# Tall folding wire cage for cats

## Who needs it
People who keep a cat indoors and sometimes have to confine it: after surgery, while it settles in, or overnight. Floor space is short, so the cage uses height. Between uses it is put away.

## What it must do
- Floor of at least 0.4 m².
- Three places to lie above the floor, each at least 200 × 450 mm, the highest at least 750 mm up.
- A cat that cannot jump can walk to all of them, on slopes of 50° at most.
- The owner can reach the floor and the highest place, through openings at least 300 mm wide and 350 mm high.
- One hand opens and shuts an opening; a cat's paw cannot open it.
- Spills and litter are caught below the cat: at least 8 litres, emptied without opening the cage.
- Sets up and folds without tools, to a pack at most 200 mm thick.

## Limits
- Erected: at most 1,050 mm long, 650 mm deep and 1,350 mm high.
- Mass: at most 18 kg.
- Gaps: at most 45 mm in walls and roof, 20 mm underfoot.

## Loads
- A 9 kg cat standing at any one place, with a 6 kg litter box on the floor.
- An outward push of 100 N from the cat, anywhere on a wall or a shut door: nothing opens or stays bent.
- Empty, it stays upright when tilted 10°, and can be lifted by its top.

## Surroundings
- Indoors, on a hard floor. Wiped wet, and soiled by urine.
- No wire end that scratches a cat or a hand.

## Making
- 30,000 a year.
- The maker is a wire-goods factory. Its benders need an inside radius of at least one wire diameter.

---

## What the cat does to the cage

Three loads size the wire: 90 N standing on a shelf or ramp, 150 N on the floor, and 100 N pushing outward. All are bending loads on thin round wire, so yield matters more than anything else. I choose low-carbon steel, hard-drawn to a yield of 550 MPa. It still welds and bends, whereas soft wire yielding near 235 MPa would have to be about a third thicker.

Seven diameters cover the cage: 2.2 mm for wall bars, 2.5 mm for treads, 3 mm for floor bars, 4 mm for frames and wall rails, 5 mm for jambs, the lowest ramp's rails and shelf cross wires, 5.5 mm for floor rails, and 6.5 mm for shelf sides and the long ramps' rails.

## Nine panels that stay joined

Loose panels with clips would pack flat, but the owner would have to hold and align nine of them. I link them instead with 36 steel sleeves, each closed round the edge wires of two neighbours 9 mm apart. Both wires turn, so the sleeve is the hinge.

Walls in one piece would need their own tall frame, and a one-piece end about 1,130 mm high would overhang the 910 mm floor when folded. With two tiers, each end folds double onto the floor. Making the tier as high as the cage is deep, 548 mm, lets one 910 × 548 mm frame serve four walls and the roof.

Base, front, roof and rear make a linked tube that can rack, so the end panels brace it. Sixteen wire catches on the long walls hook round the end frames from outside. A hump behind each frame wire keeps the end from falling in. Two hooked double bars at the top of each end reach over the roof's end wire, so lifting the roof lifts the cage.

## Walking up 870 mm

One straight ramp to 750 mm at 50° would take 630 mm of run and reach only one resting place. Three shelves at alternate ends, joined by three ramps, reach all of them. The upper ramps have 445 mm of run and slope at 32° to 33°. The lowest rises more over 320 mm and slopes at 45°.

A cat halfway up a long ramp puts 90 × 445 / 4 / 2 = 5,010 N·mm on each rail. In 6.5 mm wire (section modulus 27 mm³) that is about 185 MPa; 5 mm wire would reach 408 MPa, which leaves little for a jump.

A cat at the top of a ramp loads one shelf side through two hooks. The worst moment is 6,860 N·mm, or 254 MPa in 6.5 mm wire. A cat at the middle of the edge decides the size: 12,330 N·mm, or 457 MPa. At 5.5 mm it would be 755 MPa, past yield. Shelves hook over wall rails or sleeves and ramps hook over shelf edges, so weight keeps both seated and both lift off for folding. The middle shelf's rear has to be held about 3 mm towards the middle of the cage as it passes a corner catch.

## A door that a paw cannot work

Each tier has a door, so that the owner reaches both floor and top shelf. It opens outward through 166°, clear of the shelves. Its four rails end in eyes round a jamb. One eye stands on a wall rail; another lies 1.2 mm under the next, so the door cannot be lifted off. The top and bottom rails loop back over the opposite jamb and stop the door from swinging in.

A plain sliding bolt can be nudged open. A spring latch adds a piece and can still be pawed. I use a bolt with a hanging handle whose legs straddle a door wire. While it hangs, the bolt creeps at most 15 mm and its tip still lies about 8 mm beyond the keeper's nose. Lifted a quarter turn, the handle clears the wire and the bolt draws 29 mm. One hand does both.

The keeper is welded across two jambs, but its nose overhangs the inner one, which takes 100 × 48.7 / 40.5 = 120 N. Between the short rails 137 mm apart that gives 325 MPa in 5 mm wire, and 634 MPa in 4 mm.

## Keeping the cat above the mess

A tray used as the floor could not be emptied with a cat standing in it. I put a grid above it, with 15 mm gaps. The tray slides out at the left end on wire runners, with 4 mm of play a side. It is polypropylene, which urine does not rust, with a 2.2 mm wall, sloping sides and a turned-down rim. At this volume it is injection-moulded, so it needs draft and an even wall.

## More than a thousand crossings

- **Wire pieces** are cut from coil or bent by CNC, with an inside radius of at least one diameter; a press closes the tighter door eyes. Frames close with a butt weld.
- **Panels** are resistance-welded in jigs. Wires therefore cross in two layers, with room for electrodes on both sides, and sink 0.3 mm into each other. Bars end 1.5 mm past the centre of the last wire they cross, and rungs 2.1 mm, inside its outline. Treads and the free ends of hooks and catches are also chamfered.
- **Powder coat**, 80 µm, follows all welding, so hinges have play for it.
- **Sleeves** are stamped from 0.8 mm galvanised strip as an open U, then curled shut.
- **The name plate**, moulded in ABS, clips to two bars above the upper door.

Wire, strip, powder and plastic granules are bought; there are no bought mechanisms or screws.

## From floor to roof

The floor grid is welded flat, slid into the base and welded there. Each bolt goes into its guide before its handle is welded on, which makes it captive. After coating, the doors are hung and their eyes pressed shut. Lower walls are sleeved to the base, upper walls to lower, and the ends are seated in their catches. Shelves, ramps and roof follow, then name plate and tray.

## Check against the brief

The model that follows still lacks five changes called for here, to the doors' bolts, to the walls' wire, to the corner catches, to the roof and to the middle shelf, and all of them hold up its release.

- **Erected size:** met, 922 × 580 × 1,223 mm (at most 1,050 × 650 × 1,350).
- **Mass:** too near to call. 16.3 kg bare, 1.2 kg of changes and 2.2 m² × 0.08 mm × 1.5 g/cm³ = 0.3 kg of powder make about 17.8 kg against 18 kg; it must be worked out again on the changed model.
- **Floor:** met, 0.49 m² (at least 0.4).
- **Resting places:** met. Three, about 225 × 513 mm, the highest 870 mm above the floor (at least 200 × 450 and 750).
- **Slope:** met, 45° at worst (at most 50°).
- **Gaps:** met in walls and roof, 38.3 mm (at most 45). Missed underfoot at one place, between the middle shelf and the end wall. The slot there is 19 mm as drawn, but the shelf's hooks have 4.9 mm of room towards the middle of the cage, and slid that far it leaves 24 mm. Its cross wires must run 10 mm further towards that wall and carry one more tread at their ends, which takes 8 mm off the slot and leaves 16 mm at most. Between the bars underfoot it is 17.4 mm at most.
- **Openings:** met, 347 × 407 mm (at least 300 × 350) between keeper and hinge eyes. Behind the lower one, a ramp crosses the upper left corner until it is lifted off.
- **Catching spills:** met, 13 litres (at least 8), drawn out with the doors shut, and under a cat too if the floor sags no more than I estimate below. The tray is 910 mm long and reaches both end wires when it is pushed home; at 896 mm it would leave about 14 mm of the floor uncovered at the left. Only friction holds the tray in.
- **Tilt:** met. atan(268 / 612) gives about 24° (at least 10°), with the centre of mass at half height.
- **Standing cat on shelves and ramps:** to be tested. All 90 N at the middle of one shelf edge gives 90 × 548 / 4 / 27 = 457 MPa in its side wire. The middle cross wire's weld softens the drawn wire just there, so the yield left must be measured. With a quarter of the cat on each paw, shared by two wires, rungs reach about 410 MPa. A jumping cat could bend a long ramp with 5 mm rails, whose margin would be only 1.35; at 6.5 mm it is 3.0.
- **Cat and litter box on the floor:** to be tested. With 2.2 mm bars and 4 mm rails I estimate up to 330 MPa in the bars and a sag of about 40 mm, which would block the tray. With 3 mm bars and 5.5 mm rails the sag is 40 × (2.2 / 3)⁴ = 12 mm, and the tray lies 16 mm below.
- **Push on a door:** missed at its free corners. The lower one is 180 mm from the guide, and two 4 mm wires yield there at 2 × 6.28 × 550 / 180 = 38 N. Each door must have two such bolts, with their guides within 50 mm of the free corners, for 2 × 6.28 × 550 / 50 = 138 N; a drawn bolt stays back, so one hand can work them in turn. The lower bolt needs a shorter handle that ends above the seam, or the fronts cannot fold. At the bolt and in the middle I expect it to hold; to be tested.
- **Push on a wall:** missed by a little. I estimate 550 to 680 MPa at single spots in the rear and ends, so a slight lasting bend is likely. Bars there must be 2.5 mm and rails 4.5 mm, for 680 / 1.125³ = 478 MPa. The corner catches have to be thickened and worked out with them: a push beside one puts 50 × 13.2 / 1.05 = 630 MPa in each of its legs, and the rails' ends lie 0.8 mm from the end frames, of which the thicker wire takes 0.5 mm.
- **Paw-proof bolt, one-handed use, smooth ends:** to be tested.
- **Folding:** to be tested. I estimate a pack 175 mm thick, but two panels long, 935 × 1,105 mm. That is with one bolt to a door: the fronts fold with their doors face to face, and a bolt near the seam holds them further apart, so the 200 mm limit must be checked again with both, and with the shelves and ramps, which come out first and have no place in the pack yet. The owner must flex the top hooks free.
- **Lifting by the top:** to be tested, once the roof is changed. It is built like the rear, which I expect 100 N to overload, and about 170 N hangs from it, so it needs thicker wire too, or grips at its ends.
- **Wet wiping and urine:** to be tested. Crossed wires hold moisture where powder may not reach, and the sleeves' cut edges have no zinc; if those rust, the sleeves must be stainless.

The corner catches' grip stays open too. They must let go for folding, at an estimated 12 to 26 N each in their present 2.2 mm wire, so a hard inward pull can free an end. The buyer has yet to say what pull they must bear, and the hump must be shaped for it before release.

design.py (build123d, millimetres) builds the pieces and their assembly, and ends with product, the parts list, where each made piece names the folder of its shop programs. Its other words: bodies: what moves as one, the first standing still; joins: how the copies of a body hold; joints: a tree, each at 0 in the pose drawn; stops: copies that meet at the end of a range; order: each copy with the way it comes from, and how far; show: about six seconds of the product at work; carries: the load of its use; yearly: how many are made in a year; spec: the ratings, loads, sizes and flows of such a product.

FILE: design.py
"""Two-tier folding wire cat cage with two bolted doors, three shelves, three ramps and a tray."""
from collections import defaultdict
from math import asin, atan2, cos, degrees, hypot, radians, sin, sqrt, tan

from build123d import *


# Wire. Sizes run between wire centres. A panel is drawn flat: x along its seam, y up it, z outward.
THIN, TREAD, HEAVY = 2.2, 2.5, 4
STOUT, BEAM = 5, 6.5
CONDITION = "hard-drawn from rod to a yield of 550 MPa or more"  # all wire is sized for it
TIGHT = 1.5  # centre-line radius of a corner, in wire diameters
TRIM = 1.5  # a wire ends this far past the centre of the last one that it crosses
BLUNT = 0.6  # chamfer on the ends that stand out of the mesh
PLAY = 0.6  # round a wire that turns or slides, before the coat
SET_DOWN = 0.3  # two wires sink this far into each other in their weld
LAYER, HEAVY_LAYER = (HEAVY + THIN) / 2 - SET_DOWN, HEAVY - SET_DOWN  # a thin or a heavy wire, welded across a heavy one

# Base
WIDTH, DEPTH, RIM_Z, FLOOR_Z = 910, 548, 90, 64
RIBS, RUNNERS, RUNNER_PITCH, FLOOR_BARS = 6, 6, 107, 49
FLOOR_BAR_D, FLOOR_RAIL_D = 3, 5.5  # stiff enough to stay off the tray under a cat and its litter box
FLOOR_LAYER = (FLOOR_RAIL_D + HEAVY) / 2 - SET_DOWN
FLOOR_W, FLOOR_PITCH = DEPTH - 2 * FLOOR_LAYER, WIDTH / (FLOOR_BARS + 1)
RUNNER_Z, FLOOR_RAIL_Z = HEAVY / 2 + LAYER, FLOOR_Z - FLOOR_LAYER
FLOOR_BAR_Z = FLOOR_RAIL_Z + (FLOOR_RAIL_D + FLOOR_BAR_D) / 2 - SET_DOWN

# Panels
SEAM = 9  # between the two wires in a sleeve, with room for the bars when the panels fold
TIER = DEPTH  # walls and roof share one frame
TIER_Z = {"lower": RIM_Z + SEAM, "upper": RIM_Z + TIER + 2 * SEAM}
ROOF_Z = TIER_Z["upper"] + TIER + SEAM
BARS, BAR_PITCH, RAIL_PITCH = 22, 40.5, TIER / 4
END_W, END_H, END_BARS, END_PITCH = 531, (ROOF_Z - FLOOR_Z - 3 * SEAM) / 2, 13, 39
END_Z = {"lower": FLOOR_Z + SEAM, "upper": FLOOR_Z + END_H + 2 * SEAM}

# Sleeves and catches
SLEEVE_L, SLEEVE_T, SLEEVE_CURL, SLEEVE_X = 20, 0.8, 270, 209.5
SLEEVE_EYE = 2.4  # both eyes turn freely on their coated wires
SLEEVE_BESIDE = (THIN + SLEEVE_L + PLAY) / 2  # the outer sleeves are closed beside the last bars and locate the panel
CATCH_L, CATCH_W, CATCH_GAP = 94, 18, (-51, -41)
CATCH_Y = (109, 461)  # 11 above the symmetric places, so that the noses of folded tiers pass each other
CATCH_OUT, CATCH_R = (HEAVY + THIN) / 2 + PLAY, TIGHT * THIN
NOSE_DROP, NOSE_BACK, FLARE_L, FLARE = 16.6, 8.8, 4.5, 20  # the hump and lead-in of a corner catch
ROOF_CATCH_DROP = 19
ROOF_CATCH_Y = ((END_BARS - 1) * END_PITCH - CATCH_W) / 2 - THIN - 2 * PLAY  # beside the ends' last bars, so the roof can't tip its sleeves over
HOOK_X, HOOK_RISE, HOOK_LEAN, HOOK_NOSE = 1.5 * END_PITCH, 15, 3, 11

# Doors
DOOR_BARS, DOOR_EDGE_X, DOOR_SWING = 8, -165, 166
JAMB_X, JAMB_OUT = (DOOR_BARS + 1) / 2 * BAR_PITCH, (HEAVY + STOUT) / 2 - SET_DOWN
JAMB_KNEE = 25  # from the wires between which a jamb crosses to the inside
DOOR_RAILS = (13, 141, 268.8, 403)  # the second eye rests on a wall rail, the third lies 1.2 under the next
EYE_R, EYE_CURL, EYE_TAIL = (HEAVY + STOUT) / 2 + PLAY, 210, 9
DOOR_OUT = JAMB_OUT + EYE_R  # from the frame to the door's rails
LOOP_X, LOOP_W, LOOP_END_X = -208, 18, -138

# Bolts
GUIDE_X = DOOR_EDGE_X + PLAY  # the guide stops the handle clear of the door's edge wire
GUIDE_W, GUIDE_H = 62, 50
BOLT_L = 142
BOLT_PLAY = 0.7  # a side; the coat and a deeper set-down of the guide take up to 0.4 of it
BOLT_TIP_X, BOLT_Y, BOLT_OUT = -198.5, 217.5, DOOR_OUT + SET_DOWN + BOLT_PLAY
HANDLE_W, HANDLE_L, HANDLE_KNEE, HANDLE_LEAN, HANDLE_STUB, HANDLE_LIFT = 25, 98, 28, 20, 2.5, 161.5
STROKE = GUIDE_W - HANDLE_W - 2 * HEAVY
KEEPER_L, KEEPER_W, KEEPER_RISE = 48, 20, 60

# Shelves and ramps
SHELF_W, SHELF_DROP, CROSS_Y = 219, 24, 255
ON_RAIL, ON_SLEEVE = 2 * RAIL_PITCH + (HEAVY + BEAM) / 2, SLEEVE_EYE + SLEEVE_T + BEAM / 2
LEVELS = {  # the shelf's x, z and bars, and the y of the ramp that leads up to it
    "low": (-339, TIER_Z["lower"] + ON_RAIL, 12, 150),
    "middle": (325, TIER_Z["upper"] + ON_SLEEVE, 10, -132),  # here and above, the long ramps' hooks pass between edge and bar
    "top": (-339, TIER_Z["upper"] + ON_RAIL, 11, 132),
}
RAMP_W, RAMP_L, RUNG_PITCH = 224, 528, 18
RAMP_CURL, RAMP_TAIL, FOOT_BEND, FOOT_L = 150, 14, 30, 10  # the foot is parallel to the hook's tail, so both draw out together
SHORT_RAMP_L, SHORT_RAMP_X = 458, 5 * FLOOR_PITCH  # its straight foot lies on a floor bar

# Tray and name plate
TRAY_PLAY = 4  # a side, to the ribs' uprights: room for the weldment's scatter, the moulding's and a warm tray
TRAY_L, TRAY_W, TRAY_H, TRAY_R = WIDTH, DEPTH - HEAVY - 2 * TRAY_PLAY, 35, 26
TRAY_RIM, TRAY_SKIRT, TRAY_FLARE, TRAY_SLOPE, TRAY_FILLET, TRAY_EDGE_R = 16, 11, 20, 40, 16, 4
TRAY_T = 2.2
PLATE_W, PLATE_H, PLATE_T, PLATE_R, PLATE_Y, PLATE_HOLE, PLATE_HOLE_IN = 78, 41, 1.5, 1.5, 440, 3, 3.5
CLIP_L, CLIP_W, CLIP_H, CLIP_SLOT, CLIP_SEAT, CLIP_LEAD, CLIP_DRAFT = 10, 4.6, 10.5, 1.5, 7.5, 65, 1  # two clips behind the plate

# Loads
CAT, LITTER, PUSH = 90, 60, 100  # newtons: a cat, its litter box, and its push on a door


def spread(count, pitch):
    return [(k - (count - 1) / 2) * pitch for k in range(count)]


def swept(d, line, blunt=0):
    """Round wire along a centre line; the piece keeps its sizes for the bender."""
    path = line.wire()
    with BuildPart() as wire:
        with BuildSketch(Plane(path @ 0, z_dir=path % 0)):
            Circle(d / 2)
        sweep(path=path)
        if blunt:
            chamfer(wire.faces().filter_by(GeomType.PLANE).edges(), blunt)
    piece = wire.part
    piece.d, piece.centre_line, piece.blunt = d, path, blunt
    return piece


def formed(d, *points, blunt=0):
    """Wire through the points: straight to one that lies ahead, else in a tangent arc."""
    with BuildLine() as line:
        edge = Line(*points[:2])
        for point in points[2:]:
            ahead = (Vector(point) - edge @ 1).get_angle(edge % 1) < 0.01
            edge = Line(edge @ 1, point) if ahead else TangentArc(edge @ 1, point, tangent=edge % 1)
    return swept(d, line, blunt)


def cornered(d, *corners, radius=None, close=False, blunt=0):
    """Wire bent at the corners; the two ends of a closed one are butt-welded."""
    with BuildLine() as line:
        FilletPolyline(*corners, radius=radius or TIGHT * d, close=close)
    return swept(d, line, blunt)


def rail(d, length):
    return formed(d, (-length / 2, 0), (length / 2, 0))


def bar(d, span, blunt=0):
    """An upright wire over cross wires from y = 0 to span."""
    return formed(d, (0, -TRIM), (0, span + TRIM), blunt=blunt)


def lap(last, edge):
    """Corners (along, aside) of a heavy wire's end: past its last weld it leans aside, to cross the frame's wire at edge."""
    knee = last + HEAVY
    lean = asin(HEAVY_LAYER / (edge - knee))
    length = (edge - knee) * cos(lean) + TRIM
    return [(knee, 0), (knee + length * cos(lean), length * sin(lean))]


def lapped_rail(width, bars, pitch, side):
    """A rail across a frame; its ends lap outside it (side 1) or inside (-1)."""
    half = lap((bars - 1) / 2 * pitch, width / 2)
    return cornered(HEAVY, *[(-x, 0, side * z) for x, z in half[::-1]], *[(x, 0, side * z) for x, z in half])


def frame(width, height):
    return cornered(HEAVY, (-width / 2, 0), (width / 2, 0), (width / 2, height), (-width / 2, height), close=True)


# Base
def make_base_frame():
    """Both rims and both end ribs in one loop."""
    side = [(-DEPTH / 2, RIM_Z), (-DEPTH / 2, HEAVY / 2), (DEPTH / 2, HEAVY / 2), (DEPTH / 2, RIM_Z)]
    return cornered(HEAVY, *[(WIDTH / 2, y, z) for y, z in side], *[(-WIDTH / 2, y, z) for y, z in side[::-1]], close=True)


def make_rib():
    """Its ends lap outside the rims."""
    leg = [(DEPTH / 2, HEAVY / 2)] + [(DEPTH / 2 + y, z) for z, y in lap(FLOOR_Z, RIM_Z)]
    return cornered(HEAVY, *[(0, -y, z) for y, z in leg[::-1]], *[(0, y, z) for y, z in leg])


def make_runner():
    return rail(THIN, WIDTH + 2 * TRIM)


def make_stop_runner():
    x = WIDTH / 2 + LAYER  # the right end turns up to stop the tray and carry the floor
    return cornered(THIN, (-WIDTH / 2 - TRIM, 0, 0), (x, 0, 0), (x, 0, FLOOR_Z + TRIM - RUNNER_Z))


def make_floor_rail():
    return rail(FLOOR_RAIL_D, WIDTH + 2 * TRIM)


def make_floor_end_wire():
    return bar(HEAVY, FLOOR_W)


def make_floor_bar():
    return bar(FLOOR_BAR_D, FLOOR_W)


# Front, rear and roof
def make_panel_frame():
    return frame(WIDTH, TIER)


def make_long_rail():
    return lapped_rail(WIDTH, BARS, BAR_PITCH, -1)  # inside, where it backs the corner catches


def make_short_rail():
    end = [(x, 0, -z) for x, z in lap((BARS - 1) / 2 * BAR_PITCH, WIDTH / 2)]
    return cornered(HEAVY, (JAMB_X - HEAVY / 2, 0, 0), *end, blunt=BLUNT)


def make_wall_bar():
    return bar(THIN, TIER)


def make_short_bar():
    return bar(THIN, RAIL_PITCH)


def make_jamb():
    """Over the door it crosses to the inside of the frame, to leave room for the jamb and door that fold onto it."""
    line = [(-TRIM, 1), (3 * RAIL_PITCH + JAMB_KNEE, 1), (TIER - JAMB_KNEE, -1), (TIER + TRIM, -1)]
    return cornered(STOUT, *[(0, y, side * JAMB_OUT) for y, side in line])


def catch(*hook):
    """A long loop that lies on the bars, turns down outside the frame and goes on round these corners (x, z)."""
    w, z, tail = CATCH_W / 2, LAYER + THIN - SET_DOWN, CATCH_W / 2 - CATCH_L
    with BuildLine() as line:
        legs = [FilletPolyline(*[(x, y, up) for x, up in [(start, z), (CATCH_OUT, z), *hook]], radius=CATCH_R)
                for start, y in ((CATCH_GAP[1], -w), (tail, w))]
        TangentArc(legs[0] @ 1, legs[1] @ 1, tangent=legs[0] % 1)
        TangentArc((tail, w, z), (tail, -w, z), tangent=(-1, 0, 0))
        Line((tail, -w, z), (CATCH_GAP[0], -w, z))
    return swept(THIN, line, BLUNT)


def make_corner_catch():
    """The nose turns back behind the end panel's frame, which springs through between its hump and the wall's rails."""
    x, z = CATCH_OUT - NOSE_BACK, NOSE_BACK - NOSE_DROP  # one hand of catch serves all corners
    return catch((CATCH_OUT, -NOSE_DROP), (x, z), (x - FLARE_L * cos(radians(FLARE)), z - FLARE_L * sin(radians(FLARE))))


def make_roof_catch():
    """The nose hangs outside the end panel's top wire."""
    return catch((CATCH_OUT, CATCH_W / 2 - ROOF_CATCH_DROP))


def make_keeper():
    """The raised nose bridges the bolt."""
    w, r, rise = KEEPER_W / 2, TIGHT * HEAVY, radians(KEEPER_RISE)
    x, z = r * sin(rise), r * (1 - cos(rise))
    leg = [(-KEEPER_L, w, 0), (0, w, 0), (x, w, z), (x + r * cos(rise), w - r, z + r * sin(rise))]
    return formed(HEAVY, *[(x, -y, z) for x, y, z in leg], *leg[::-1], blunt=BLUNT)


# Ends
def make_end_frame():
    return frame(END_W, END_H)


def make_end_rail():
    return lapped_rail(END_W, END_BARS, END_PITCH, 1)


def make_end_bar():
    return bar(THIN, END_H)


def make_hook_bar():
    """Two bars in one wire, hooked over the roof's end wire. The end's top is sprung outward to pass the nose, whose slope leads it in."""
    top = END_H + SEAM + HOOK_RISE
    leg = [(-TRIM, 0), (END_H + THIN, 0), (top, HOOK_LEAN), (top - HOOK_NOSE, HOOK_LEAN - HOOK_NOSE)]
    return cornered(THIN, *[(-END_PITCH / 2, y, z) for y, z in leg], *[(END_PITCH / 2, y, z) for y, z in leg[::-1]])


def make_sleeve(curl=SLEEVE_CURL):
    """Strip with both edges curled round a wire; with less curl, the rest of each edge stands straight."""
    r = SLEEVE_EYE + SLEEVE_T / 2
    with BuildPart() as sleeve:
        with BuildSketch(Plane.YZ):
            with BuildLine():
                Line((0, 0), (SEAM, 0))
                for y, side in ((0, -1), (SEAM, 1)):
                    arc = JernArc((y, 0), (side, 0), r, side * curl)
                    if curl < SLEEVE_CURL:
                        Line(arc @ 1, arc @ 1 + (arc % 1) * r * radians(SLEEVE_CURL - curl))
            trace(line_width=SLEEVE_T)
        extrude(amount=SLEEVE_L / 2, both=True)
    return sleeve.part


# Door
def door_rail(curl, *start):
    """A rail from these (x, y) to an eye round the right jamb. An open eye is a wider arc, so that closing it spares the coat."""
    turn, r = radians(curl), EYE_R * EYE_CURL / curl
    end = Vector(JAMB_X + r * sin(turn), 0, r * (cos(turn) - 1))
    return formed(HEAVY, *start, (JAMB_X, 0), end, end + Vector(cos(turn), 0, -sin(turn)) * EYE_TAIL, blunt=BLUNT)


def stop_loop(side):
    """The rail's free end, bent back; it lies on the left jamb."""
    x = LOOP_X + LOOP_W / 2
    return (LOOP_END_X, side * LOOP_W), (x, side * LOOP_W), (x, 0)


def make_door_rail(curl=EYE_CURL):
    return door_rail(curl, (DOOR_EDGE_X - TRIM, 0))


def make_door_top_rail(curl=EYE_CURL):
    return door_rail(curl, *stop_loop(-1))


def make_door_bottom_rail(curl=EYE_CURL):
    return door_rail(curl, *stop_loop(1))


def make_door_bar():
    return bar(THIN, DOOR_RAILS[-1] - DOOR_RAILS[0])


def make_door_edge_wire():
    return bar(HEAVY, DOOR_RAILS[-1] - DOOR_RAILS[0])


def make_bolt_guide():
    """A loop with a hump in each side; the bolt runs between the humps and the door's bars."""
    hump = HEAVY + SET_DOWN + 2 * BOLT_PLAY + TIGHT * HEAVY * (sqrt(2) - 1)
    side = [(-GUIDE_H / 2, 0), (-hump, 0), (0, hump), (hump, 0), (GUIDE_H / 2, 0)]
    return cornered(HEAVY, *[(GUIDE_W, y, z) for y, z in side], *[(0, y, z) for y, z in side[::-1]], close=True)


def make_bolt():
    return formed(HEAVY, (-BOLT_L / 2, 0), (BOLT_L / 2, 0), blunt=BLUNT)


def make_bolt_handle():
    """About the bolt. The legs start behind it, where they straddle a door bar and lock it, bow over the guide and lie on a rail."""
    lean = radians(HANDLE_LEAN)
    out = Vector(0, -cos(lean), sin(lean))
    root = Vector(HANDLE_W / 2, -sin(lean) * HEAVY_LAYER, -cos(lean) * HEAVY_LAYER)
    knee = root + out * HANDLE_KNEE
    to_rail = Vector(HANDLE_W / 2, DOOR_RAILS[1] - BOLT_Y, DOOR_OUT - BOLT_OUT) - knee
    down = to_rail.rotate(Axis.X, -degrees(asin(HEAVY / to_rail.length))).normalized()
    foot = knee + down * (HANDLE_L - HANDLE_KNEE - HANDLE_W / 2)
    with BuildLine() as line:
        FilletPolyline(root - out * HANDLE_STUB, knee, foot, radius=TIGHT * HEAVY)
        mirror(about=Plane.YZ)
        TangentArc(foot, foot - (HANDLE_W, 0, 0), tangent=down)
    return swept(HEAVY, line, BLUNT)


# Shelves and ramps
def make_shelf_side_wire():
    """Both ends hook down outside the wall's rails."""
    y = DEPTH / 2 + TIGHT * BEAM
    return cornered(BEAM, (0, -y, -SHELF_DROP), (0, -y, 0), (0, y, 0), (0, y, -SHELF_DROP), blunt=BLUNT)


def make_shelf_cross_wire():
    return rail(STOUT, SHELF_W + 2 * TRIM)


def make_shelf_bar():
    return bar(TREAD, 2 * CROSS_Y, BLUNT)


def ramp_rail(d, *foot):
    """About the middle of its top hook, x down the slope."""
    turn, r = radians(RAMP_CURL), TIGHT * d
    end = Vector(-r * sin(turn), 0, r * cos(turn))
    return formed(d, end + Vector(-cos(turn), 0, -sin(turn)) * RAMP_TAIL, end, (0, 0, r), *foot, blunt=BLUNT)


def make_ramp_rail():
    """The foot turns down behind the edge of the shelf below."""
    turn, r = radians(FOOT_BEND), TIGHT * BEAM
    knee = Vector(RAMP_L + r * sin(turn), 0, r * cos(turn))
    return ramp_rail(BEAM, (RAMP_L, 0, r), knee, knee + Vector(cos(turn), 0, -sin(turn)) * FOOT_L)


def make_short_ramp_rail():
    return ramp_rail(STOUT, (SHORT_RAMP_L, 0, TIGHT * STOUT))


def make_rung():
    """Its chamfers start at TRIM, clear of the wide welds on the long ramps' rails."""
    end = TRIM + BLUNT
    return formed(TREAD, (0, -end), (0, RAMP_W + end), blunt=BLUNT)


# Mouldings
def pan(wall):
    """The room in the tray, grown by wall."""
    inset = TRAY_RIM - wall / cos(radians(TRAY_SLOPE))
    with BuildPart() as room:
        with BuildSketch(Plane.XY.offset(TRAY_H)):
            Rectangle(TRAY_L - 2 * inset, TRAY_W - 2 * inset)
        extrude(amount=TRAY_T - TRAY_H - wall, taper=TRAY_SLOPE)
        fillet(room.edges().group_by(Axis.Z)[1], 2 * TRAY_FILLET + wall)
        fillet(room.faces().sort_by(Axis.Z)[0].edges(), TRAY_FILLET + wall)
    return room.part


def make_tray():
    """A pan with sloping sides and a rim that turns down; z = 0 is its underside."""
    with BuildPart() as tray:
        with BuildSketch(Plane.XY.offset(TRAY_H - TRAY_SKIRT)):
            RectangleRounded(TRAY_L, TRAY_W, TRAY_R)
        extrude(amount=TRAY_SKIRT, taper=TRAY_FLARE)
        fillet(tray.faces().sort_by(Axis.Z)[-1].edges(), TRAY_EDGE_R)
        offset(amount=-TRAY_T, openings=tray.faces().sort_by(Axis.Z)[0])
        add(pan(TRAY_T))
        add(pan(0), mode=Mode.SUBTRACT)
        for z, radius in ((TRAY_H, TRAY_EDGE_R), (TRAY_H - TRAY_T, TRAY_EDGE_R - TRAY_T)):
            rim = tray.faces().filter_by_position(Axis.Z, z - 0.01, z + 0.01).filter_by(Plane.XY)[0]
            fillet(rim.inner_wires()[0].edges(), radius)
    return tray.part


def make_name_plate():
    """z = 0 is its back."""
    with BuildPart() as plate:
        with BuildSketch():
            RectangleRounded(PLATE_W, PLATE_H, PLATE_R)
            with GridLocations(PLATE_W - 2 * PLATE_HOLE_IN, PLATE_H - 2 * PLATE_HOLE_IN, 2, 2):
                Circle(PLATE_HOLE / 2, mode=Mode.SUBTRACT)
        extrude(amount=PLATE_T)
        with BuildSketch():
            with GridLocations(BAR_PITCH, 0, 2, 1):
                Rectangle(CLIP_W, CLIP_L)
        extrude(amount=-CLIP_H, taper=CLIP_DRAFT)
        extrude(clip_slots(), amount=CLIP_L / 2, both=True, mode=Mode.SUBTRACT)
    return plate.part


def clip_slots():
    """Each clip's slot, with a lead-in, square barbs and a seat that grips the bar by its coat; the legs are strained 1.5 % at most."""
    mouth = THIN + PLAY
    with BuildSketch(Plane.XZ) as slots:
        with GridLocations(BAR_PITCH, 0, 2, 1):
            with Locations((0, -CLIP_H)):
                SlotOverall(2 * CLIP_H, CLIP_SLOT, rotation=90)
            with Locations((0, -CLIP_SEAT)):
                Circle(THIN / 2)
                Rectangle(THIN, sqrt(THIN**2 - CLIP_SLOT**2) / 2, align=(Align.CENTER, Align.MAX))
            with Locations((0, -CLIP_H)):
                Trapezoid(mouth, (mouth - CLIP_SLOT) / 2 * tan(radians(CLIP_LEAD)), CLIP_LEAD, align=(Align.CENTER, Align.MIN))
    return slots.sketch


# Where each copy lies, what joins it, and the order of work
places = defaultdict(list)
# To fold: shelves and ramps come out; the ends are sprung from their catches and fold double onto the floor, the left one
# first; the rear folds in, the front folds out, and the roof comes down to a flat pack of 935 x 1105 x 175
bodies = {"cage": []}  # the erected panels are one body
joins, joints, stops, order, carries = [], [], [], [], []


def put(name, at, xs=(0,), ys=(0,), z=0, turn=Rot()):
    """Copies on a grid in the frame "at"; gives their names."""
    first = len(places[name])
    places[name] += [at * Pos(x, y, z) * turn for x in xs for y in ys]
    return [f"{name}-{k + 1}" for k in range(first, len(places[name]))]


def near(name, point):
    """The copy that lies nearest to a point."""
    gaps = [(at.position - Vector(point)).length for at in places[name]]
    return f"{name}-{gaps.index(min(gaps)) + 1}"


def weld(these, those):
    """Resistance welds where the wires cross."""
    joins.extend([a, b, "weld"] for a in these for b in those)


def joint(body, kind, on, at, axis, travel, **more):
    joints.append({"name": body, "type": kind, "on": on, "moves": body, "at": at.position, "axis": axis, "range": travel, **more})


def stop(name, at, *between):
    stops.append({"joint": name, "at": at, "between": between})

def way(at, *move):
    """A move in the frame "at", in the product's axes."""
    return tuple((at * Pos(*move)).position - at.position)


def jig(name, at, first, *layers):
    """A weldment, laid up layer by layer from its outside, or as (copies, moves)."""
    layers = [layer if isinstance(layer, tuple) else (layer, (0, 0, 40)) for layer in layers]
    steps = [{"put": copies, "path": [way(at, *move) for move in moves]} for copies, *moves in layers]
    order.append({"group": name, "steps": [{"put": first}, *steps]})


def fit(name, at, *moves, **more):
    order.append({"put": [f"@{name}"], "path": [way(at, *move) for move in moves], **more})


def sleeves(at, xs, *wires):
    """A row of sleeves on the seam under y = 0, closed round the wires of two panels."""
    row = put("Sleeve", at, xs, [-SEAM], -SLEEVE_EYE - SLEEVE_T / 2)
    joins.extend([sleeve, wire, "linked"] for sleeve in row for wire in wires if "Floor" not in wire)  # on the floor's wire it is shut in
    order.append({"put": row, "path": [way(at, 0, 0, -12)]})

def base():
    at, (first, *inner, last) = Pos(), spread(RUNNERS, RUNNER_PITCH)
    rim = put("Base frame", at)
    ribs = put("Rib", at, spread(RIBS, WIDTH / (RIBS + 1)))
    runners = put("Runner", at, ys=[first, last], z=RUNNER_Z)
    turned = put("Stop runner", at, ys=inner, z=RUNNER_Z)
    rails = put("Floor rail", at, ys=spread(2, FLOOR_W) + inner, z=FLOOR_RAIL_Z)
    ends = put("Floor end wire", at, spread(2, WIDTH), [-FLOOR_W / 2], FLOOR_Z)
    bars = put("Floor bar", at, spread(FLOOR_BARS, FLOOR_PITCH), [-FLOOR_W / 2], FLOOR_BAR_Z)
    weld(ribs, rim)
    weld(runners + turned + rails[:2], rim + ribs)
    weld(bars + ends, rails)
    weld(turned, ends[1:])
    jig("floor", at, rails, ends + bars)  # welded flat, then slid into the basket
    jig("base", at, rim, (ribs, (0, 0, -100)), (runners + turned, (0, 0, 100)), (["@floor"], (-WIDTH - 20, 0, 0)))
    order.append({"put": ["@base"]})
    carries.append({"on": bars, "newtons": CAT + LITTER})
    return [rim[0], ends[1], rim[0], ends[0]]  # the wire that each side is sleeved to


def long_panel(name, at, front=False, roof=False):
    """A wall or the roof; a front panel has a door opening with two jambs on each side, and a keeper."""
    rim, xs = put("Panel frame", at), spread(BARS, BAR_PITCH)
    rails = put("Long rail", at, ys=[k * RAIL_PITCH for k in ([3] if front else [1, 2, 3])])
    bars = put("Wall bar", at, [x for x in xs if not front or abs(x) > JAMB_X + BAR_PITCH], z=LAYER)
    weld(rails, rim)
    weld(bars, rim + rails)
    layers = [(rails, (0, 0, -40)), bars]
    if front:
        jambs = put("Jamb", at, [x for x in xs if JAMB_X <= abs(x) <= JAMB_X + BAR_PITCH])
        left, right = [put("Short rail", at, ys=[RAIL_PITCH, 2 * RAIL_PITCH], turn=Rot(0, 0, turn)) for turn in (180, 0)]
        overs = put("Short bar", at, [x for x in xs if abs(x) < JAMB_X], [3 * RAIL_PITCH], -LAYER)  # inside, like the jambs' tops
        keeper = put("Keeper", at, [-JAMB_X], [BOLT_Y], 2 * JAMB_OUT)
        weld(jambs + overs, rim + rails)
        weld(left, rim + bars[: len(bars) // 2] + jambs[:2])
        weld(right, rim + bars[len(bars) // 2 :] + jambs[2:])
        weld(keeper, jambs[:2])
        layers = [(jambs, (0, -10, 0), (0, 0, 40)), (rails + left + right, (0, 0, -40)), (overs, (0, 0, -40)), bars + keeper]
    kind, ys = ("Roof catch", [TIER / 2 - ROOF_CATCH_Y, TIER / 2 + ROOF_CATCH_Y]) if roof else ("Corner catch", CATCH_Y)
    for side, under in ((-1, bars[:2]), (1, bars[-2:])):
        catches = put(kind, at, [side * WIDTH / 2], ys, turn=Rot(0, 0, 90 - 90 * side))
        weld(catches, under)
        layers.append((catches, (side * 120, 0, 0)))
    jig(name, at, rim, *layers)
    return rim[0]


def end_panel(name, at, hooked):
    rim, hook_xs = put("End frame", at), [-HOOK_X, HOOK_X] if hooked else []
    rails = put("End rail", at, ys=[END_H - k * RAIL_PITCH for k in (1, 2, 3)])
    bars = put("End bar", at, [x for x in spread(END_BARS, END_PITCH) if all(abs(x - hook) > END_PITCH for hook in hook_xs)], z=LAYER)
    bars += put("Hook bar", at, hook_xs, z=LAYER)
    weld(rails, rim)
    weld(bars, rim + rails)
    corners = [at * Pos(x, y) for x in spread(2, END_W) for y in (END_H / 4, 3 * END_H / 4)]
    joins.extend([*rim, near("Corner catch", corner.position), "snap"] for corner in corners)  # the two bars under a catch give with it
    jig(name, at, rim, rails, bars)
    return rim[0]


def shelf(name, x, z, count, bearers):
    at = Pos(x, 0, z)
    crosses = put("Shelf cross wire", at, ys=spread(3, CROSS_Y), z=SET_DOWN - (BEAM + STOUT) / 2)
    sides = put("Shelf side wire", at, spread(2, SHELF_W))
    bars = put("Shelf bar", at, spread(count, SHELF_W / (count + 1)), [-CROSS_Y], (TREAD - BEAM) / 2)
    weld(sides + bars, crosses)
    for side, dx in zip(sides, spread(2, SHELF_W)):
        joins.extend([side, near(kind, (x + dx, y, z)), "rests"] for kind, y in zip(bearers, spread(2, DEPTH)))
    jig(name, at, crosses, sides + bars)
    # It is tilted, its front hooks go over their rail, and its rear ones are let down.
    # The middle shelf's rear swings a little aside, to pass the nose of a corner catch.
    tilt = {"at": [x + SHELF_W / 2, -DEPTH / 2, z - BEAM - SEAM], "axis": [1, 0, 0.03 * (x > 0)], "angle": 30}
    fit(name, at, (0, -7, 12), (0, 0, 22), (0, 38, 0), (-x / 4, 0, 0), (0, 0, ROOF_Z), turn=tilt)
    carries.append({"on": bars, "newtons": CAT})


def ramp(name, y, top, foot, foot_d, kind, d, length):
    """It hangs on a shelf's edge at top (x, z) and lies on a wire at foot; it is taken off along its hooks' tails."""
    r = TIGHT * d
    hook_z = top[1] - (r - (d + BEAM) / 2)
    run, fall = abs(foot[0] - top[0]), hook_z - foot[1]
    slope = degrees(atan2(fall, run) + asin((r - (d + foot_d) / 2) / hypot(run, fall)))
    at = Pos(top[0], y, hook_z) * Rot(0, 0, 180 * (foot[0] < top[0])) * Rot(0, slope, 0)
    rails = put(kind, at, ys=spread(2, RAMP_W))
    rungs = put("Rung", at, range(RUNG_PITCH, length, RUNG_PITCH), [-RAMP_W / 2], r + (d + TREAD) / 2 - SET_DOWN)
    weld(rungs, rails)
    jig(name, at, rails, rungs)
    lift = way(at * Rot(0, -RAMP_CURL, 0), 2 * RAMP_TAIL, 0, 0)
    fit(name, Pos(), lift, (0, 0, ROOF_Z))
    bodies[name] = rails + rungs
    joint(name, "slide", "cage", at, lift, [0, 2 * RAMP_TAIL], loose=True)  # it can also swing up on its hooks
    carries.append({"on": rungs, "newtons": CAT})


def door(tier, at):
    """Built aside and hung on its front panel."""
    name, latch = f"{tier} door", f"{tier} bolt"
    lock, *xs = spread(DOOR_BARS, BAR_PITCH)  # the bar that locks the handle is as heavy as the edge wire
    bars = put("Door edge wire", at, [DOOR_EDGE_X, lock], DOOR_RAILS[:1], DOOR_OUT - HEAVY_LAYER)
    bars += put("Door bar", at, xs, DOOR_RAILS[:1], DOOR_OUT - LAYER)
    kinds = ["Door bottom rail", "Door rail", "Door rail", "Door top rail"]
    rails = [put(kind, at, ys=[y], z=DOOR_OUT)[0] for kind, y in zip(kinds, DOOR_RAILS)]
    guide = put("Bolt guide", at, [GUIDE_X], [BOLT_Y], DOOR_OUT)
    handle = put("Bolt handle", at, [GUIDE_X + HEAVY + HANDLE_W / 2], [BOLT_Y], BOLT_OUT)
    bolt = put("Bolt", at, [BOLT_TIP_X + BOLT_L / 2], [BOLT_Y], BOLT_OUT)
    weld(bars, rails)
    weld(guide, bars[:3])
    weld(handle, bolt)
    jig(name, at, bars, rails + guide, handle, (bolt, (-BOLT_L, 0, 0)))
    hang = {"put": [f"@{name}"], "path": [way(at, STROKE, 0, 0), way(at, 0, 0, 60)]}
    order.append({"group": f"{tier} front with door", "steps": [{"put": [f"@{tier} front"]}, hang]})
    bodies[name], bodies[latch] = bars + rails + guide, handle + bolt
    lifted = {f"{latch}.turn": -HANDLE_LIFT}  # a quarter turn frees the bolt, and once it is drawn the handle may drop
    joint(name, "hinge", "cage", at * Pos(JAMB_X, 0, JAMB_OUT), [0, 0, 1], [0, DOOR_SWING],
          after={f"{latch}.slide": STROKE} | lifted, holds_by="hand")
    joint(latch, "turn-slide", name, at * Pos(GUIDE_X, BOLT_Y, BOLT_OUT), [1, 0, 0], {"turn": [-HANDLE_LIFT, 0], "slide": [0, STROKE]},
          after=lifted, holds_by="hand")
    stop(name, 0, rails[-1], near("Jamb", (at * Pos(-JAMB_X, 0)).position))
    stop(f"{latch}.turn", 0, *handle, rails[1])
    for move, end in (("turn", -HANDLE_LIFT), ("slide", 0), ("slide", STROKE)):
        stop(f"{latch}.{move}", end, *handle, *guide)


def wall(side, z):
    """The frame of a panel: side 0 is the front, 1 the right end, 2 the rear, 3 the left end."""
    return Rot(0, 0, 90 * side) * Pos(0, -(WIDTH if side % 2 else DEPTH) / 2, z) * Rot(90, 0, 0)


long_seam = [-SLEEVE_X, SLEEVE_X] + spread(2, (BARS - 1) * BAR_PITCH + 2 * SLEEVE_BESIDE)
end_seam = [END_PITCH / 2] + spread(2, (END_BARS - 1) * END_PITCH + 2 * SLEEVE_BESIDE)
top_wire = base()
for side, word in ((0, "front"), (2, "rear"), (1, "right end"), (3, "left end")):
    for tier, z in (END_Z if side % 2 else TIER_Z).items():
        name, at = f"{tier} {word}", wall(side, z)
        if side % 2:  # the owner swings a sleeved end up into its catches; here it is pushed in and then sleeved
            panel, seam = end_panel(name, at, hooked=tier == "upper"), end_seam
            fit(name, at, (0, 0, -40), (0, ROOF_Z, 0))
        else:
            panel, seam = long_panel(name, at, front=side == 0), long_seam
            if side == 0:
                door(tier, at)
                name += " with door"
            fit(name, at, (0, ROOF_Z, 0))
        sleeves(at, seam, top_wire[side], panel)
        top_wire[side] = panel

# The owner brings shelves and ramps in by the doors; here they go in before the roof
below = (SHORT_RAMP_X, FLOOR_BAR_Z), FLOOR_BAR_D, "Short ramp rail", STOUT, SHORT_RAMP_L
for level, (x, z, count, y) in LEVELS.items():
    shelf(f"{level} shelf", x, z, count, ["Sleeve", "Sleeve"] if level == "middle" else ["Short rail", "Long rail"])
    edge = (x + SHELF_W / 2 * (1 if x < 0 else -1), z)
    ramp(f"{level} ramp", y, edge, *below)
    below = edge, BEAM, "Ramp rail", BEAM, RAMP_L

roof = long_panel("roof", Pos(0, -DEPTH / 2, ROOF_Z), roof=True)
fit("roof", Pos(), (0, 0, 60))
for side in (0, 2):
    sleeves(wall(side, ROOF_Z), long_seam, top_wire[side], roof)

plate = put("Name plate", wall(0, TIER_Z["upper"]), ys=[PLATE_Y], z=CLIP_SEAT - LAYER)
joins += [[*plate, near("Short bar", (x, 0, ROOF_Z)), "snap"] for x in spread(2, BAR_PITCH)]
bodies["tray"] = put("Tray", Pos(), z=RUNNER_Z + THIN / 2)
tray_home = (TRAY_L - WIDTH - HEAVY) / 2 + SET_DOWN
joint("tray", "slide", "cage", Pos(), [-1, 0, 0], [tray_home, WIDTH + 20], comes_out=True)
stop("tray", tray_home, "Tray-1", "Stop runner-1")
order += [{"put": plate, "from": [0, -1, 0], "travel": 20}, {"put": bodies["tray"], "from": [-1, 0, 0], "travel": WIDTH + 20}]

if __name__ == "__main__":
    def copies(name, piece):
        return [at * piece for at in places[name]]

    assembly = Compound(children=[
        *copies("Base frame", make_base_frame()),  # Base frame
        *copies("Rib", make_rib()),  # Rib
        *copies("Runner", make_runner()),  # Runner
        *copies("Stop runner", make_stop_runner()),  # Stop runner
        *copies("Floor rail", make_floor_rail()),  # Floor rail
        *copies("Floor end wire", make_floor_end_wire()),  # Floor end wire
        *copies("Floor bar", make_floor_bar()),  # Floor bar
        *copies("Panel frame", make_panel_frame()),  # Panel frame
        *copies("Long rail", make_long_rail()),  # Long rail
        *copies("Short rail", make_short_rail()),  # Short rail
        *copies("Wall bar", make_wall_bar()),  # Wall bar
        *copies("Short bar", make_short_bar()),  # Short bar
        *copies("Jamb", make_jamb()),  # Jamb
        *copies("Corner catch", make_corner_catch()),  # Corner catch
        *copies("Roof catch", make_roof_catch()),  # Roof catch
        *copies("Keeper", make_keeper()),  # Keeper
        *copies("End frame", make_end_frame()),  # End frame
        *copies("End rail", make_end_rail()),  # End rail
        *copies("End bar", make_end_bar()),  # End bar
        *copies("Hook bar", make_hook_bar()),  # Hook bar
        *copies("Sleeve", make_sleeve()),  # Sleeve
        *copies("Door rail", make_door_rail()),  # Door rail
        *copies("Door top rail", make_door_top_rail()),  # Door top rail
        *copies("Door bottom rail", make_door_bottom_rail()),  # Door bottom rail
        *copies("Door bar", make_door_bar()),  # Door bar
        *copies("Door edge wire", make_door_edge_wire()),  # Door edge wire
        *copies("Bolt guide", make_bolt_guide()),  # Bolt guide
        *copies("Bolt", make_bolt()),  # Bolt
        *copies("Bolt handle", make_bolt_handle()),  # Bolt handle
        *copies("Shelf side wire", make_shelf_side_wire()),  # Shelf side wire
        *copies("Shelf cross wire", make_shelf_cross_wire()),  # Shelf cross wire
        *copies("Shelf bar", make_shelf_bar()),  # Shelf bar
        *copies("Ramp rail", make_ramp_rail()),  # Ramp rail
        *copies("Short ramp rail", make_short_ramp_rail()),  # Short ramp rail
        *copies("Rung", make_rung()),  # Rung
        *copies("Tray", make_tray()),  # Tray
        *copies("Name plate", make_name_plate()),  # Name plate
    ])

WIRE = {"material": "mild steel S235", "condition": CONDITION, "finish": "black paint"}
OTHERS = {
    "Sleeve": {"material": "galvanised steel DX51D", "finish": "zinc steel", "set": True},
    "Hook bar": WIRE | {"flexible": True},  # it gives together with its panel's top wire
    "Door rail": WIRE | {"set": True},
    "Door top rail": WIRE | {"set": True},
    "Door bottom rail": WIRE | {"set": True},
    "Tray": {"material": "PP", "finish": "black plastic"},
    "Name plate": {"material": "ABS", "finish": "#f81c1c plastic"},
}

product = {
    "name": "Two-tier folding wire cat cage",
    "yearly": 30000,
    "pieces": {name: {"folder": name.lower().replace(" ", "_")} | OTHERS.get(name, WIRE) for name in places},
    "bodies": bodies,
    "joins": joins,
    "joints": joints,
    "stops": stops,
    "order": order,
    "carries": carries,
    "spec": {
        "size": [922, 580, 1223],
        "grams": 16300,
        "loads": [{"on": edge, "newtons": PUSH, "way": [0, -1, 0]} for edge in ("Door edge wire-1", "Door edge wire-3")],
    },
    "show": [
        {"move": {"upper bolt.turn": -90, "lower bolt.turn": -90}, "seconds": 0.9},
        {"move": {"upper bolt.slide": STROKE, "lower bolt.slide": STROKE}, "seconds": 0.8},
        {"move": {"upper bolt.turn": 0, "lower bolt.turn": 0}, "seconds": 0.5},
        {"move": {"upper door": 115, "lower door": 95}, "seconds": 2},
        {"move": {"tray": 550}, "seconds": 1.8},
    ],
}
